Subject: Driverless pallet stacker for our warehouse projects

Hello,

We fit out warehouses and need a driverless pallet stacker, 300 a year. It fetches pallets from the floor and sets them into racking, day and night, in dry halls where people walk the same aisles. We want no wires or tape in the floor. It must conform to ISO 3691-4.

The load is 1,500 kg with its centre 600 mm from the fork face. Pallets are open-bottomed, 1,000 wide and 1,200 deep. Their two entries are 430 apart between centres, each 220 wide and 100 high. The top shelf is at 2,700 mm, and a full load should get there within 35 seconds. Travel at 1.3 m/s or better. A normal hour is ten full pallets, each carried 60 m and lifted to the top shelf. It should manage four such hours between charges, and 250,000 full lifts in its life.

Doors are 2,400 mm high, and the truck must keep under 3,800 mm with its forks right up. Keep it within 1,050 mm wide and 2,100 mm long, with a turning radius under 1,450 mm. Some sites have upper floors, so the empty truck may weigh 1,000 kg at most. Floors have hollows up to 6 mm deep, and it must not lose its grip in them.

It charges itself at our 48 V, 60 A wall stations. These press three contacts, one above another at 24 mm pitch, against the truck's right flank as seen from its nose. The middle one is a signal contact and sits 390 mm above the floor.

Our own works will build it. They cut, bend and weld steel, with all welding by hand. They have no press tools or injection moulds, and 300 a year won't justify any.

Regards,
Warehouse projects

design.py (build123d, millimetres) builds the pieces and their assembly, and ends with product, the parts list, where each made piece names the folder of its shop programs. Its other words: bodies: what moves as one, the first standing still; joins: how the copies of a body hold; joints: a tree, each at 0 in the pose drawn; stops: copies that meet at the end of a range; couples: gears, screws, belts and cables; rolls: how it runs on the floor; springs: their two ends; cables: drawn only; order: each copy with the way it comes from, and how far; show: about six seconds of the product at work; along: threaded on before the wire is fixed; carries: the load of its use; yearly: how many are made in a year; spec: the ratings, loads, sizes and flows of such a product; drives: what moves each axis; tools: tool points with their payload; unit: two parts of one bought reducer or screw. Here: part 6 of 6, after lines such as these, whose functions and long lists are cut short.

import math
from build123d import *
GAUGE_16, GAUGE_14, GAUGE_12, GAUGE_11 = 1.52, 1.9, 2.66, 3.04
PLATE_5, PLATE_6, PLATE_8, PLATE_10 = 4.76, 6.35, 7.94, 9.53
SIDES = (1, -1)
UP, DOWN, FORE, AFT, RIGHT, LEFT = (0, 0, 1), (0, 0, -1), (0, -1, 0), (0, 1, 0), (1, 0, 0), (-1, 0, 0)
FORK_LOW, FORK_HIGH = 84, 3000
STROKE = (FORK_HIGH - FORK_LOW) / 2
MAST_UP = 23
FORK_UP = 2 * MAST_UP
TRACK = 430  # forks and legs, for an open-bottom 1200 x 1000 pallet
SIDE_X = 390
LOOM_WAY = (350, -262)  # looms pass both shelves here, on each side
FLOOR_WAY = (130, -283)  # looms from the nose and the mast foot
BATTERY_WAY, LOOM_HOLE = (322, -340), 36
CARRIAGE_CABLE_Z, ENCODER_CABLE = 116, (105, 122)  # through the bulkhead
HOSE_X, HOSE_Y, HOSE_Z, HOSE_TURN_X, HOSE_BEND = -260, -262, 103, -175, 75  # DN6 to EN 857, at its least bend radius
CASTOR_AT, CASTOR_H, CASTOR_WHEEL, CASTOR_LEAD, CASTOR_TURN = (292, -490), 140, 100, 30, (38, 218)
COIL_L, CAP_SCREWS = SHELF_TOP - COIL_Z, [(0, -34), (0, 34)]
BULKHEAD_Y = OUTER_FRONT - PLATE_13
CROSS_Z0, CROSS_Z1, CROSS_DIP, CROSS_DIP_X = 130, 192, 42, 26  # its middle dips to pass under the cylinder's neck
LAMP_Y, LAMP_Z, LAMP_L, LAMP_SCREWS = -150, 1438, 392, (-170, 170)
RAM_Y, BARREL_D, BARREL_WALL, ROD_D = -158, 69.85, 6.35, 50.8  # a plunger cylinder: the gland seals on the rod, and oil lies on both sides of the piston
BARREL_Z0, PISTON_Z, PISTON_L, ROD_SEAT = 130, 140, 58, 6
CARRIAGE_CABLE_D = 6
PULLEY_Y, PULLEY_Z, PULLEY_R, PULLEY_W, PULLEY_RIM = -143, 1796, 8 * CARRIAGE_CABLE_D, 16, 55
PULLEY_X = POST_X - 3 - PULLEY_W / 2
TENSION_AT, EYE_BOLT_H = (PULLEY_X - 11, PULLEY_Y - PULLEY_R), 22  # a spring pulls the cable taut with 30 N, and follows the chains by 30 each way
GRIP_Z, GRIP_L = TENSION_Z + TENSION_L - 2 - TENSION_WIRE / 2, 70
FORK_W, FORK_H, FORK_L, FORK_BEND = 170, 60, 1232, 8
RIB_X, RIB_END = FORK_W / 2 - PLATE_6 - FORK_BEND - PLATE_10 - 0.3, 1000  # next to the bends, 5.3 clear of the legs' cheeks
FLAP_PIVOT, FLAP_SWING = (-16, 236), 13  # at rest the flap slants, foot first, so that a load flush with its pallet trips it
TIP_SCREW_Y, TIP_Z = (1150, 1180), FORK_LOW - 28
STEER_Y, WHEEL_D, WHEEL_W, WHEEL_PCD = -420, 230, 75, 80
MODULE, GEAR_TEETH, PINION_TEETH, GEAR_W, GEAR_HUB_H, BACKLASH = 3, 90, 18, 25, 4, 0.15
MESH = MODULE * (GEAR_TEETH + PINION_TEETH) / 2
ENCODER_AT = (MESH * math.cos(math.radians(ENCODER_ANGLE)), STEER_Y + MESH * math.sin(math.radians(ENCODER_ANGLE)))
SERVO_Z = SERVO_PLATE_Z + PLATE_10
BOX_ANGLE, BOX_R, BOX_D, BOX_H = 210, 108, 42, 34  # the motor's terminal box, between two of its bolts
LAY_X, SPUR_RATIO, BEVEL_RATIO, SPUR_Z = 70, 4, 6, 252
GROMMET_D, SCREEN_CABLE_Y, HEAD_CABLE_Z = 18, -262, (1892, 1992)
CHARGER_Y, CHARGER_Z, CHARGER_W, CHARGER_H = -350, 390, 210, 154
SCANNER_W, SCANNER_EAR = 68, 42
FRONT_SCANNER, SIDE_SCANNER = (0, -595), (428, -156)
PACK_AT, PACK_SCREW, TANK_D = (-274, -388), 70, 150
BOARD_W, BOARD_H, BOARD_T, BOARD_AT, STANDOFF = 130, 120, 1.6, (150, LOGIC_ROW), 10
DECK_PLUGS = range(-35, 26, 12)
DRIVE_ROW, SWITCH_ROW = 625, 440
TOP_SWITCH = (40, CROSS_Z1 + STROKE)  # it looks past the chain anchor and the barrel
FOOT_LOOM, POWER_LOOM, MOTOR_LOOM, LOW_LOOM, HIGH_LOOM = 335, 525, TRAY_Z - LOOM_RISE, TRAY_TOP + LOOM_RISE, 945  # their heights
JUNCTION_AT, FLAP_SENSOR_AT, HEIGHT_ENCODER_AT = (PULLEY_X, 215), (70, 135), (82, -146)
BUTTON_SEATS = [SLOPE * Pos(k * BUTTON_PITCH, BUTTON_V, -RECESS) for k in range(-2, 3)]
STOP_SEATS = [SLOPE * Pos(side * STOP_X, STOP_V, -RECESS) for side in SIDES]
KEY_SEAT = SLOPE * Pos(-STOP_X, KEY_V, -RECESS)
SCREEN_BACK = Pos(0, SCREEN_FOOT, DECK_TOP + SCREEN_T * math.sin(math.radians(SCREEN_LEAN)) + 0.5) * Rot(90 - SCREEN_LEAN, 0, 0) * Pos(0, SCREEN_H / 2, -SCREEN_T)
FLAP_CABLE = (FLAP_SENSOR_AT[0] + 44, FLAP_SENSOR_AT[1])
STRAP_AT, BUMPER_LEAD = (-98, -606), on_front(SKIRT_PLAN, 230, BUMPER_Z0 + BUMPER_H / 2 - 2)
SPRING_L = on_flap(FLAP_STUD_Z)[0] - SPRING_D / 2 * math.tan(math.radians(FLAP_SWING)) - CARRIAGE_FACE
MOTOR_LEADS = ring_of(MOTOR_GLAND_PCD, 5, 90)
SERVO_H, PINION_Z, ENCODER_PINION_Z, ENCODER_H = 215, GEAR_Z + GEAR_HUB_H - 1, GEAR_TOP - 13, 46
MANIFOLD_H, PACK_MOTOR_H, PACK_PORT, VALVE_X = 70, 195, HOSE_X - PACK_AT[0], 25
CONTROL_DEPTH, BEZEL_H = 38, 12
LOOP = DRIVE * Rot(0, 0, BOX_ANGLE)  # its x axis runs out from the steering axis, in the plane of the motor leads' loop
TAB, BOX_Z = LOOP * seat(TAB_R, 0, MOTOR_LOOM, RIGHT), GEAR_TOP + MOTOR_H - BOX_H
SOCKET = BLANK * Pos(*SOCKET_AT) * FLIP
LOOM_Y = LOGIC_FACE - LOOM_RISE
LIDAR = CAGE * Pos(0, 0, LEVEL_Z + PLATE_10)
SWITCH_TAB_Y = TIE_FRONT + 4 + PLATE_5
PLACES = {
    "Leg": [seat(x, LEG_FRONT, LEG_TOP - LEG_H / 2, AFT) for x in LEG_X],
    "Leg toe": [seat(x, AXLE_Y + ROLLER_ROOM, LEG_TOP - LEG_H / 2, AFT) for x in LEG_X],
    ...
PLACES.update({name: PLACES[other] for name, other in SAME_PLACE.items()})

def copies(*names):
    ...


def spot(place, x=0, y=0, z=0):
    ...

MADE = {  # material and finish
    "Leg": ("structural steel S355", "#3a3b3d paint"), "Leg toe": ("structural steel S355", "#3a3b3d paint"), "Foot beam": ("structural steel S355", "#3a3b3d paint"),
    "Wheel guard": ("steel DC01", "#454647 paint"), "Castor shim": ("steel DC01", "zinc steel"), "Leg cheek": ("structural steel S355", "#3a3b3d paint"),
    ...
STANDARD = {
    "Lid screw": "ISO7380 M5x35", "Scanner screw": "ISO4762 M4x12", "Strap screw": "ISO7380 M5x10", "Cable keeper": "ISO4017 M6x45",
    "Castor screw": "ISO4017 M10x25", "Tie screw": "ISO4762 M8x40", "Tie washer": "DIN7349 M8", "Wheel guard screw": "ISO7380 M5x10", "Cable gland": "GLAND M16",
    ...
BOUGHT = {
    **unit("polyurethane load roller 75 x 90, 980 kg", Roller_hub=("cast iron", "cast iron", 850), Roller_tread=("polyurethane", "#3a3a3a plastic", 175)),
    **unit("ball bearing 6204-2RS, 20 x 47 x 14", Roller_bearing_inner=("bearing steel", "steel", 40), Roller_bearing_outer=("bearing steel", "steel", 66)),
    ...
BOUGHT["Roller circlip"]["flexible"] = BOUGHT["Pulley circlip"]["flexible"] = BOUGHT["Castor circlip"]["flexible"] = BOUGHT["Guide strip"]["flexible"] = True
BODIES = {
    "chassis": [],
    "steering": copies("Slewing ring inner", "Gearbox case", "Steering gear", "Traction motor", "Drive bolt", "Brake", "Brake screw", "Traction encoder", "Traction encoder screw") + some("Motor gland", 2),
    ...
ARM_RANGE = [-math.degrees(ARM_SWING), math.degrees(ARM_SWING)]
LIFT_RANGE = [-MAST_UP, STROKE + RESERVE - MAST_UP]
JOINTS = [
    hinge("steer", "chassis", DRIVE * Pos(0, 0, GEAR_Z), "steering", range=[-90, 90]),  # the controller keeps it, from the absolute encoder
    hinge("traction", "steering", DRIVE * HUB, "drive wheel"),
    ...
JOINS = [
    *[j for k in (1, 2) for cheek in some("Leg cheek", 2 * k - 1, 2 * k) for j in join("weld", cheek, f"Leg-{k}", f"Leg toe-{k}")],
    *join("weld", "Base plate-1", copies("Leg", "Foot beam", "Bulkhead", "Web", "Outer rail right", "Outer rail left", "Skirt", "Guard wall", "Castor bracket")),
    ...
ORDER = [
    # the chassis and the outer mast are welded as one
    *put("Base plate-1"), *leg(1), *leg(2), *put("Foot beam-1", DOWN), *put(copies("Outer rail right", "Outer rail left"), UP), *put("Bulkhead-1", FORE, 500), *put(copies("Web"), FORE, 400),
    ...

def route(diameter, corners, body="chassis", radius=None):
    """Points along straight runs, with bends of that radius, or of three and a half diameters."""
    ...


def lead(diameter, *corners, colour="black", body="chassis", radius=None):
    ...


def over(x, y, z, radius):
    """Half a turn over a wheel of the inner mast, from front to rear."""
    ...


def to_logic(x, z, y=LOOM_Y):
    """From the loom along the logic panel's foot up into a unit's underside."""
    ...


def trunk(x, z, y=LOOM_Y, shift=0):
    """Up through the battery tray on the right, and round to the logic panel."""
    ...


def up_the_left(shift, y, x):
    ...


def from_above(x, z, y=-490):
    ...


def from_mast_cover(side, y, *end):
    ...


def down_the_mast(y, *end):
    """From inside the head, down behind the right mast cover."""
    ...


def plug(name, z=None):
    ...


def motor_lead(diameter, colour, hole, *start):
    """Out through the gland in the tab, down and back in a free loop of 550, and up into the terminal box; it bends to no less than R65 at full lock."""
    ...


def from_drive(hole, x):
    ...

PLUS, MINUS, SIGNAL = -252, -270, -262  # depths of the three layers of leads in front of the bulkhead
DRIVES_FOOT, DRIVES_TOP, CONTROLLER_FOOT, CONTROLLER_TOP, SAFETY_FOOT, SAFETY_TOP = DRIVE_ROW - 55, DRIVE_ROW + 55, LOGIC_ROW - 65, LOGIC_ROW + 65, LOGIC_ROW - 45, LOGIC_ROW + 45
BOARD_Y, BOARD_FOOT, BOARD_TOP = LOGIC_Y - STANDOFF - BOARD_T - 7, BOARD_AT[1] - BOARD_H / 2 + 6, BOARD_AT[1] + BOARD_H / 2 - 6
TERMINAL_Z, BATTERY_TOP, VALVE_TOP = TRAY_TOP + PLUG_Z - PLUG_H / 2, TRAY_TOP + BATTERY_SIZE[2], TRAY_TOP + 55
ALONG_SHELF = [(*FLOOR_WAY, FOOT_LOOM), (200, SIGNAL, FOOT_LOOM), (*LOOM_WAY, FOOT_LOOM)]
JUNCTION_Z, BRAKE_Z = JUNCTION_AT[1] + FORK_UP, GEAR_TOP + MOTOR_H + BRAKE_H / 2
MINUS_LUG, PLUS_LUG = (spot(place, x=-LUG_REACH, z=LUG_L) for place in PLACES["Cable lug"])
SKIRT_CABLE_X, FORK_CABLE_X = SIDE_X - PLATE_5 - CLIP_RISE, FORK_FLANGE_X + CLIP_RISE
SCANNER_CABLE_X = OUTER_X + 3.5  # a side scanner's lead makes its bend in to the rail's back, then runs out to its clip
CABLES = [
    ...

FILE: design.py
    lead(3, (160, SIGNAL, 480), (160, SIGNAL, POWER_LOOM + 8), (5, SIGNAL, POWER_LOOM + 8), (5, SIGNAL, 465), colour="red"), lead(3, (35, PLUS, 458), (52, PLUS, 458), colour="red"),
    lead(3, (160, PLUS, 480), (160, PLUS, DRIVES_FOOT), colour="red"),  # the logic supply, which runs on from drive to drive
    lead(3, (133, PLUS, DRIVE_ROW), (120, PLUS, DRIVE_ROW), colour="red"), lead(3, (-30, PLUS, DRIVE_ROW), (-40, PLUS, DRIVE_ROW), colour="red"),
    lead(8, (266, -474, TERMINAL_Z), (266, -474, 788), (BATTERY_WAY[0], -474, 788), (BATTERY_WAY[0], -348, 788), (BATTERY_WAY[0], -348, POWER_LOOM), (280, MINUS, POWER_LOOM),
         (-60, MINUS, POWER_LOOM), (-60, MINUS, 455)),
    lead(8, (-80, MINUS, 455), (-80, MINUS, DRIVES_FOOT)),
    lead(8, (-45, MINUS, 455), (-45, MINUS, 485), (0, MINUS, 535), (0, MINUS, DRIVES_FOOT)),
    lead(5, (-34, MINUS, 455), (-34, MINUS, POWER_LOOM + 7), (200, MINUS, POWER_LOOM + 7), (200, MINUS, DRIVES_FOOT)),
    lead(4, (-70, MINUS, 455), (-70, MINUS, POWER_LOOM - 7), (280, MINUS, POWER_LOOM - 7), (280, MINUS, DRIVES_FOOT)),
    # charging strips and the hand charger
    lead(8, PLUS_LUG, (305, *PLUS_LUG[1:]), (305, PLUS_LUG[1], 505), (280, PLUS, 505), (280, PLUS, 470), colour="red"),
    lead(8, (272, MINUS, 410), (272, MINUS, 365), (186, MINUS, 365), (186, MINUS, 400), colour="red"),
    lead(8, MINUS_LUG, (340, *MINUS_LUG[1:]), (290, -259, FOOT_LOOM), (-60, -259, FOOT_LOOM), (-60, -259, 425)),
    *[lead(5, spot(SOCKET, y=dz, z=-26), (-330, *spot(SOCKET, y=dz)[1:]), (-330, -251, FOOT_LOOM - dz), (x, -251, FOOT_LOOM - dz), (x, -251, top), colour=colour)
      for dz, x, top, colour in ((3, 196, 400, "red"), (-3, -82, 425, "black"))],
    lead(3, spot(SOCKET, x=7, z=-26), (7 - LOOM_WAY[0], *spot(SOCKET, x=7)[1:]), (7 - LOOM_WAY[0], MINUS, 400), *up_the_left(7, MINUS, -178), colour="yellow"),
    # pump motor, lowering valve, the pump drive's safe torque off, blocking valve
    *[lead(8, (-190, HOSE_Y + 2 * y, z), (-260, HOSE_Y + 2 * y, z), (-LOOM_WAY[0], LOOM_WAY[1] + y, z), (-LOOM_WAY[0], LOOM_WAY[1] + y, z + 290), (PACK_AT[0] + x, LOOM_WAY[1] + y, z + 290),
           (PACK_AT[0] + x, PACK_AT[1] + 84, z + 290), colour=colour) for x, y, z, colour in ((0, 8, 600, "red"), (12, -8, 620, "black"))],
    lead(4, (-190, -246, 655), (-260, -246, 655), (9 - LOOM_WAY[0], SIGNAL, 655), (9 - LOOM_WAY[0], SIGNAL, 850), (-352, -380, 850), (-352, -495, 850), *[(PACK_AT[0] - VALVE_X, -495, z) for z in (850, VALVE_TOP)]),
    lead(4, (-190, -246, 670), (-260, -246, 670), (-LOOM_WAY[0], SIGNAL, 670), *up_the_left(0, SIGNAL, -170), colour="yellow"),
    lead(4, (-183, -495, 840), *[(PACK_AT[0] + VALVE_X, -495, z) for z in (840, VALVE_TOP)], colour="yellow"),
    # traction motor, its encoder and its brake; steering servo
    *[motor_lead(7, "orange", *from_drive(hole, x)) for hole, x in ((1, 21), (2, 45), (0, 69))], motor_lead(6, "green", *from_drive(3, 93)),
    motor_lead(6, "yellow", 4, (-130, -535, SAFETY_FOOT), (-130, -535, MOTOR_LOOM), (-45, -535, MOTOR_LOOM), spot(LOOP, 55, MOTOR_LEADS[4][0], MOTOR_LOOM + MOTOR_LEADS[4][1])),
    *[lead(4, spot(LOOP, start, 0, z), spot(LOOP, r, 0, z), spot(LOOP, r, 0, BOX_Z + BOX_H), body="steering") for start, r, z in ((64, 84, BRAKE_Z), (28, 96, BRAKE_Z + 40))],
    lead(8, (MESH, BULKHEAD_Y - 48, 670), (MESH, STEER_Y, 670), (MESH, STEER_Y, SERVO_Z + SERVO_H), colour="orange"),
    # 24 V, CAN and the stop circuit; CAN runs on from drive to drive, and the safe torque off from the steering drive to the traction drive
    lead(5, (280, SIGNAL, DRIVES_TOP), (280, SIGNAL, 698), (LOOM_WAY[0], SIGNAL, 698), *trunk(*plug("supply")), colour="blue"),
    lead(5, (190, SIGNAL, DRIVES_TOP), (190, SIGNAL, 699), (LOOM_WAY[0] + 6, SIGNAL, 699), *trunk(-10, CONTROLLER_FOOT, shift=6), colour="violet"),
    lead(4, (205, SIGNAL, DRIVES_TOP), (205, SIGNAL, 695), (LOOM_WAY[0] + 11, SIGNAL, 695), *trunk(-130, SAFETY_FOOT, shift=11), colour="yellow"),
    lead(5, (100, SIGNAL, DRIVES_TOP), (100, SIGNAL, 702), (LOOM_WAY[0] - 3, SIGNAL, 702), *trunk(-138, SAFETY_FOOT, shift=-3), colour="green"),
    lead(5, (-128, -488, SAFETY_FOOT), (-128, LOOM_Y, LOW_LOOM), *to_logic(-70, CONTROLLER_FOOT), colour="violet"),
    lead(5, (120, SIGNAL, 660), (133, SIGNAL, 660), colour="violet"), lead(5, (-40, SIGNAL, 660), (-30, SIGNAL, 660), colour="violet"),

    lead(4, (120, SIGNAL, 645), (133, SIGNAL, 645), colour="yellow"),
    *[lead(d, (x, SIGNAL, z), (x, SIGNAL, POWER_LOOM - dz), (LOOM_WAY[0] - 6, SIGNAL, POWER_LOOM - dz), *trunk(*end, shift=-6), colour=colour)  # main contactor, precharge, sounder
      for d, x, z, dz, end, colour in ((4, 100, 470, 0, (-146, SAFETY_FOOT), "yellow"), (3, 20, 465, 5, (-154, SAFETY_FOOT), "yellow"), (3, -160, 465, 9, plug("sounder"), "black"))],
    lead(4, (300, SIGNAL, 440), (LOOM_WAY[0] - 11, SIGNAL, 440), *trunk(*plug("charging contactor"), shift=-11), colour="blue"),
    *[lead(d, *to_logic(*plug(name))[::-1], *to_logic(*end), colour=colour) for d, name, end, colour in (
        (5, "controller", (40, CONTROLLER_FOOT), "blue"), (4, "CAN", (25, CONTROLLER_FOOT), "violet"), (4, "safety", (-170, SAFETY_FOOT, -488), "blue"), (5, "coils", (-178, SAFETY_FOOT, -488), "blue"))],
    lead(3, spot(PLACES["Pilot screw"][0], z=4), (LOOM_WAY[0] + 3, CHARGER_Y, CHARGER_Z), (LOOM_WAY[0] + 3, SIGNAL, CHARGER_Z), *trunk(-50, CONTROLLER_FOOT, shift=3)),
    lead(4, (-125, -430, BATTERY_TOP), (-125, -430, 988), *from_above(-60, CONTROLLER_TOP), colour="violet"),
    lead(5, (*ENCODER_AT, SERVO_Z + ENCODER_H), (*ENCODER_AT, LOW_LOOM), (ENCODER_AT[0], LOOM_Y, LOW_LOOM), *to_logic(-162, SAFETY_FOOT), colour="violet"),
    lead(5, (SCANNER_W / 2, FRONT_SCANNER[1], 120), (120, FRONT_SCANNER[1], 120), (120, FRONT_SCANNER[1], LOW_LOOM), (120, LOOM_Y, LOW_LOOM), *to_logic(-170, SAFETY_FOOT), colour="yellow"),
    lead(4, spot(BUMPER_LEAD), spot(BUMPER_LEAD, z=-24), spot(BUMPER_LEAD, x=LOW_LOOM - spot(BUMPER_LEAD)[2], z=-24), (235, LOOM_Y, LOW_LOOM), *to_logic(-178, SAFETY_FOOT), colour="yellow"),
    *[lead(5, (side * (SIDE_SCANNER[0] - SCANNER_W / 2), SIDE_SCANNER[1], 120), *[(side * SCANNER_CABLE_X, y, 120) for y in (SIDE_SCANNER[1], -185)],
           *[(side * SKIRT_CABLE_X, y, 120) for y in (-205, -255)], *rest, colour="yellow") for side, rest in (
        (1, [(*LOOM_WAY, 170), *trunk(-146, SAFETY_FOOT, -516)]),
        (-1, [(-LOOM_WAY[0] - 9, SIGNAL, 170), *up_the_left(-9, SIGNAL, -162)]))],
    lead(5, (ENCODER_CABLE[0], HEIGHT_ENCODER_AT[1] - 28, ENCODER_CABLE[1]), (ENCODER_CABLE[0], FLOOR_WAY[1], ENCODER_CABLE[1]), (FLOOR_WAY[0] - 8, FLOOR_WAY[1], 220),
         (FLOOR_WAY[0] - 8, FLOOR_WAY[1], FOOT_LOOM), *ALONG_SHELF[1:], *trunk(-154, SAFETY_FOOT, -516)),
    lead(4, (-90, -243, (CROSS_Z0 + CROSS_Z1) / 2 + 12), (-90, -243, 225), (60, -243, 225), (*FLOOR_WAY, 225), *ALONG_SHELF, *trunk(*plug("lower switch"))),
    # to the carriage: through the bulkhead's gland, in a slack bow up to the sprung grip, and over the pulley
    {"d": CARRIAGE_CABLE_D, "finish": "black rubber", "through": route(CARRIAGE_CABLE_D, [*trunk(*plug("carriage"))[::-1], *ALONG_SHELF[:0:-1], (PULLEY_X, FLOOR_WAY[1], FOOT_LOOM), (PULLEY_X, FLOOR_WAY[1], CARRIAGE_CABLE_Z),
        *[(PULLEY_X, y, z) for y, z in ((-132, CARRIAGE_CABLE_Z), (-132, GRIP_Z - 55), (TENSION_AT[1], GRIP_Z - 10), (TENSION_AT[1], GRIP_Z + GRIP_L + 20))]])
     + over(PULLEY_X, PULLEY_Y, PULLEY_Z, PULLEY_R + 0.2) + [["carriage", (PULLEY_X, PULLEY_Y + PULLEY_R, JUNCTION_Z + 25), DOWN]]},
    lead(4, (FLAP_CABLE[0], -95, JUNCTION_Z - 25), *[(x, y, FLAP_CABLE[1] + FORK_UP) for x, y in ((FLAP_CABLE[0], -95), (FLAP_CABLE[0], -35), (88, -35))], body="carriage"),
    *[lead(4, (x, -92, JUNCTION_Z - 25), *turn, (side * FORK_CABLE_X, y, TIP_Z + FORK_UP), (side * FORK_CABLE_X, RIB_END + 20, TIP_Z + FORK_UP), (side * TRACK / 2, 1150, TIP_Z + FORK_UP),
           (side * TRACK / 2, FORK_L - PLATE_5 - 26, TIP_Z + FORK_UP), body="carriage")
      for side, x, y, turn in ((1, FORK_CABLE_X, -92, []), (-1, 126, -80, [(126, -92, 160 + FORK_UP), (100, -80, 160 + FORK_UP), (-FORK_CABLE_X, -80, 160 + FORK_UP)]))],
    # deck; these leads are unplugged and come off with it
    *[lead(3, spot(p, z=-CONTROL_DEPTH), spot(p, z=-CONTROL_DEPTH - drop), *from_above(BOARD_AT[0] + x, BOARD_TOP, BOARD_Y)) for x, (p, drop) in zip(DECK_PLUGS, [(KEY_SEAT, 38), *[(p, 20) for p in BUTTON_SEATS]])],
    lead(3, spot(KEY_SEAT, y=5, z=-CONTROL_DEPTH), spot(KEY_SEAT, y=5, z=-CONTROL_DEPTH - 45), (-145, -400, 995), (-145, -400, BATTERY_TOP), colour="red"),
    lead(3, spot(BUTTON_SEATS[1], y=-5, z=-CONTROL_DEPTH), spot(BUTTON_SEATS[1], y=-5, z=-CONTROL_DEPTH - 26), *from_above(-130, SAFETY_TOP, -520), colour="yellow"),
    *[lead(4, spot(p, z=-CONTROL_DEPTH), spot(p, z=-CONTROL_DEPTH - 22), *from_above(x, SAFETY_TOP, -535), colour="yellow") for p, x in zip(STOP_SEATS, (-140, -165))],
    lead(6, spot(SCREEN_BACK, y=-58), spot(SCREEN_BACK, y=-58, z=-26), (0, SCREEN_CABLE_Y, 1085), (0, SCREEN_CABLE_Y, 988), *from_above(-10, CONTROLLER_TOP)),
    *[lead(3, spot(p, z=7), (spot(p)[0], spot(p)[1], 1010), (x, -490, 1000), (x, -490, CONTROLLER_TOP)) for p, x in zip(PLACES["Antenna"], (-75, -88))],
    # mast head and lamps
    lead(5, spot(LIDAR, y=54, z=14), (0, -300, HEAD_CABLE_Z[1]), (0, -256, HEAD_CABLE_Z[1]), (120, -256, 1940), *down_the_mast(-190, 10, CONTROLLER_TOP)),
    lead(5, (-2.3, -425, HEAD_CABLE_Z[0]), (-2.3, -256, HEAD_CABLE_Z[0]), (120, -256, 1940), *down_the_mast(-180, 30, CONTROLLER_TOP)),
    lead(4, (TOP_SWITCH[0], SWITCH_TAB_Y - PLATE_5 - 20, TOP_SWITCH[1] + 8), (TOP_SWITCH[0], -310, TOP_SWITCH[1] + 8), (TOP_SWITCH[0], -310, 1735), (2.5, -310, 1765), (2.5, -310, HEAD_CABLE_Z[0]),
         (2.5, -256, HEAD_CABLE_Z[0]), (120, -256, 1940), *down_the_mast(-170, *plug("upper switch", BOARD_TOP))),
    *[lead(3, (side * (SIDE_X - GAUGE_14), LAMP_Y, LAMP_Z), (side * 377.5, LAMP_Y, LAMP_Z), *from_mast_cover(side, LAMP_Y, *plug(name, BOARD_TOP))) for side, name in zip(SIDES, ("right lamp", "left lamp"))],
]

product = {
    "name": "Driverless pallet stacker, 1500 kg",
    "yearly": 300,
    "pieces": {**{name: {"folder": name.lower().replace(" ", "_"), "material": material, "finish": finish} for name, (material, finish) in MADE.items()},
               **{name: {"bought": title, "finish": "blackened steel"} for name, title in STANDARD.items()}, **BOUGHT},
    "bodies": BODIES,
    "joins": JOINS,
    "joints": JOINTS,
    "stops": [{"joint": "mast lift", "at": LIFT_RANGE[0], "between": ["Piston-1", "Cylinder foot-1"]}, {"joint": "mast lift", "at": LIFT_RANGE[1], "between": ["Piston-1", "Stop ring-1"]},
              *[{"joint": f"castor arm {k}", "at": at, "between": [f"Castor plate-{k}", stop]} for k in (1, 2) for at, stop in zip(ARM_RANGE, (f"Castor pin-{2 * k}", f"Castor stop-{k}"))],
              {"joint": "pallet flap", "at": 0, "between": ["Pallet flap-1", "Heel plate-1"]}, {"joint": "pallet flap", "at": FLAP_SWING, "between": ["Pallet flap-1", "Fork shank-1"]}],
    "couples": [
        {"follows": "fork lift", "drive": "mast lift", "ratio": 1, "cable": True},
        {"follows": "steering pinion", "drive": "steer", "ratio": -GEAR_TEETH / PINION_TEETH, "between": ["Steering pinion-1", "Steering gear-1"]},
        {"follows": "encoder pinion", "drive": "steer", "ratio": -GEAR_TEETH / PINION_TEETH, "between": ["Encoder pinion-1", "Steering gear-1"]},
        {"follows": "layshaft", "drive": "traction", "ratio": BEVEL_RATIO, "between": ["Gearbox layshaft-1", "Gearbox hub-1"], "unit": True},
        {"follows": "traction rotor", "drive": "layshaft", "ratio": -SPUR_RATIO, "between": ["Gearbox input-1", "Gearbox layshaft-1"], "unit": True},
    ],
    "springs": [{"copy": "Flap spring-1", "from": ["carriage", spot(PLACES["Flap spring"][0])], "to": ["pallet flap", spot(PLACES["Flap spring"][0], z=SPRING_L)]},
                *[{"copy": f"Castor spring-{k}", "from": [f"castor arm {k}", spot(place)], "to": ["chassis", spot(place, z=COIL_L)]} for k, place in enumerate(PLACES["Castor spring"], 1)]],
    "rolls": {"along": [0, 1, 0], "wheels": [["traction", "Wheel tyre-1"], ["load roller 1", "Roller tread-1"], ["load roller 2", "Roller tread-2"]], "driven_by": "traction"},
    "drives": [
        {"joint": "traction", "by": ["Traction motor-1", "Traction rotor-1"], "rated": 105, "peak": 300, "speed": 750, "brake": True},  # 4.8 N m x 24 x 0.92; 1.5 m/s
        {"joint": "steer", "by": ["Steering servo-1", "Servo shaft-1"], "rated": 190, "peak": 450, "speed": 100},  # 40 N m x 5 x 0.95
        {"joint": "mast lift", "by": ["Barrel-1", "Piston rod-1"], "rated": 36400, "peak": 40500, "speed": 52, "brake": True},
    ],
    "tools": [{"on": "Fork-1", "at": [0, 600, FORK_LOW + FORK_UP], "payload_kg": 1500}],
    "carries": [{"on": copies("Fork"), "newtons": 14715}],
    "cables": CABLES,
    "order": ORDER,
    "show": [{"move": {"traction": -300, "castor 1": -CASTOR_TURN[0], "castor 2": 360 - CASTOR_TURN[1], "castor wheel 1": -690, "castor wheel 2": -690}, "seconds": 1.2},
             {"move": {"pallet flap": FLAP_SWING, "mast lift": 60}, "seconds": 0.6}, {"move": {"mast lift": STROKE - MAST_UP}, "seconds": 2},
             {"move": {"mast lift": 0, "pallet flap": 0}, "seconds": 1.6}, {"move": {"steer": 90}, "seconds": 0.6}, {"move": {"steer": 0}, "seconds": 0.6},
             {"move": {"traction": 0, "castor 1": 0, "castor 2": 0, "castor wheel 1": 0, "castor wheel 2": 0}, "seconds": 1.2}],
    "spec": {"size": [940, 1892, 2143], "grams": 900000, "volts": 48, "watts": 4900, "loads": [{"in": "Barrel-1", "bar": 200}],
             "flows": [{"of": "oil", "bar": 200, "in": [-66, RAM_Y, HOSE_Z], "out": [0, RAM_Y, PISTON_Z + MAST_UP / 2], "bore": 7}]},
}
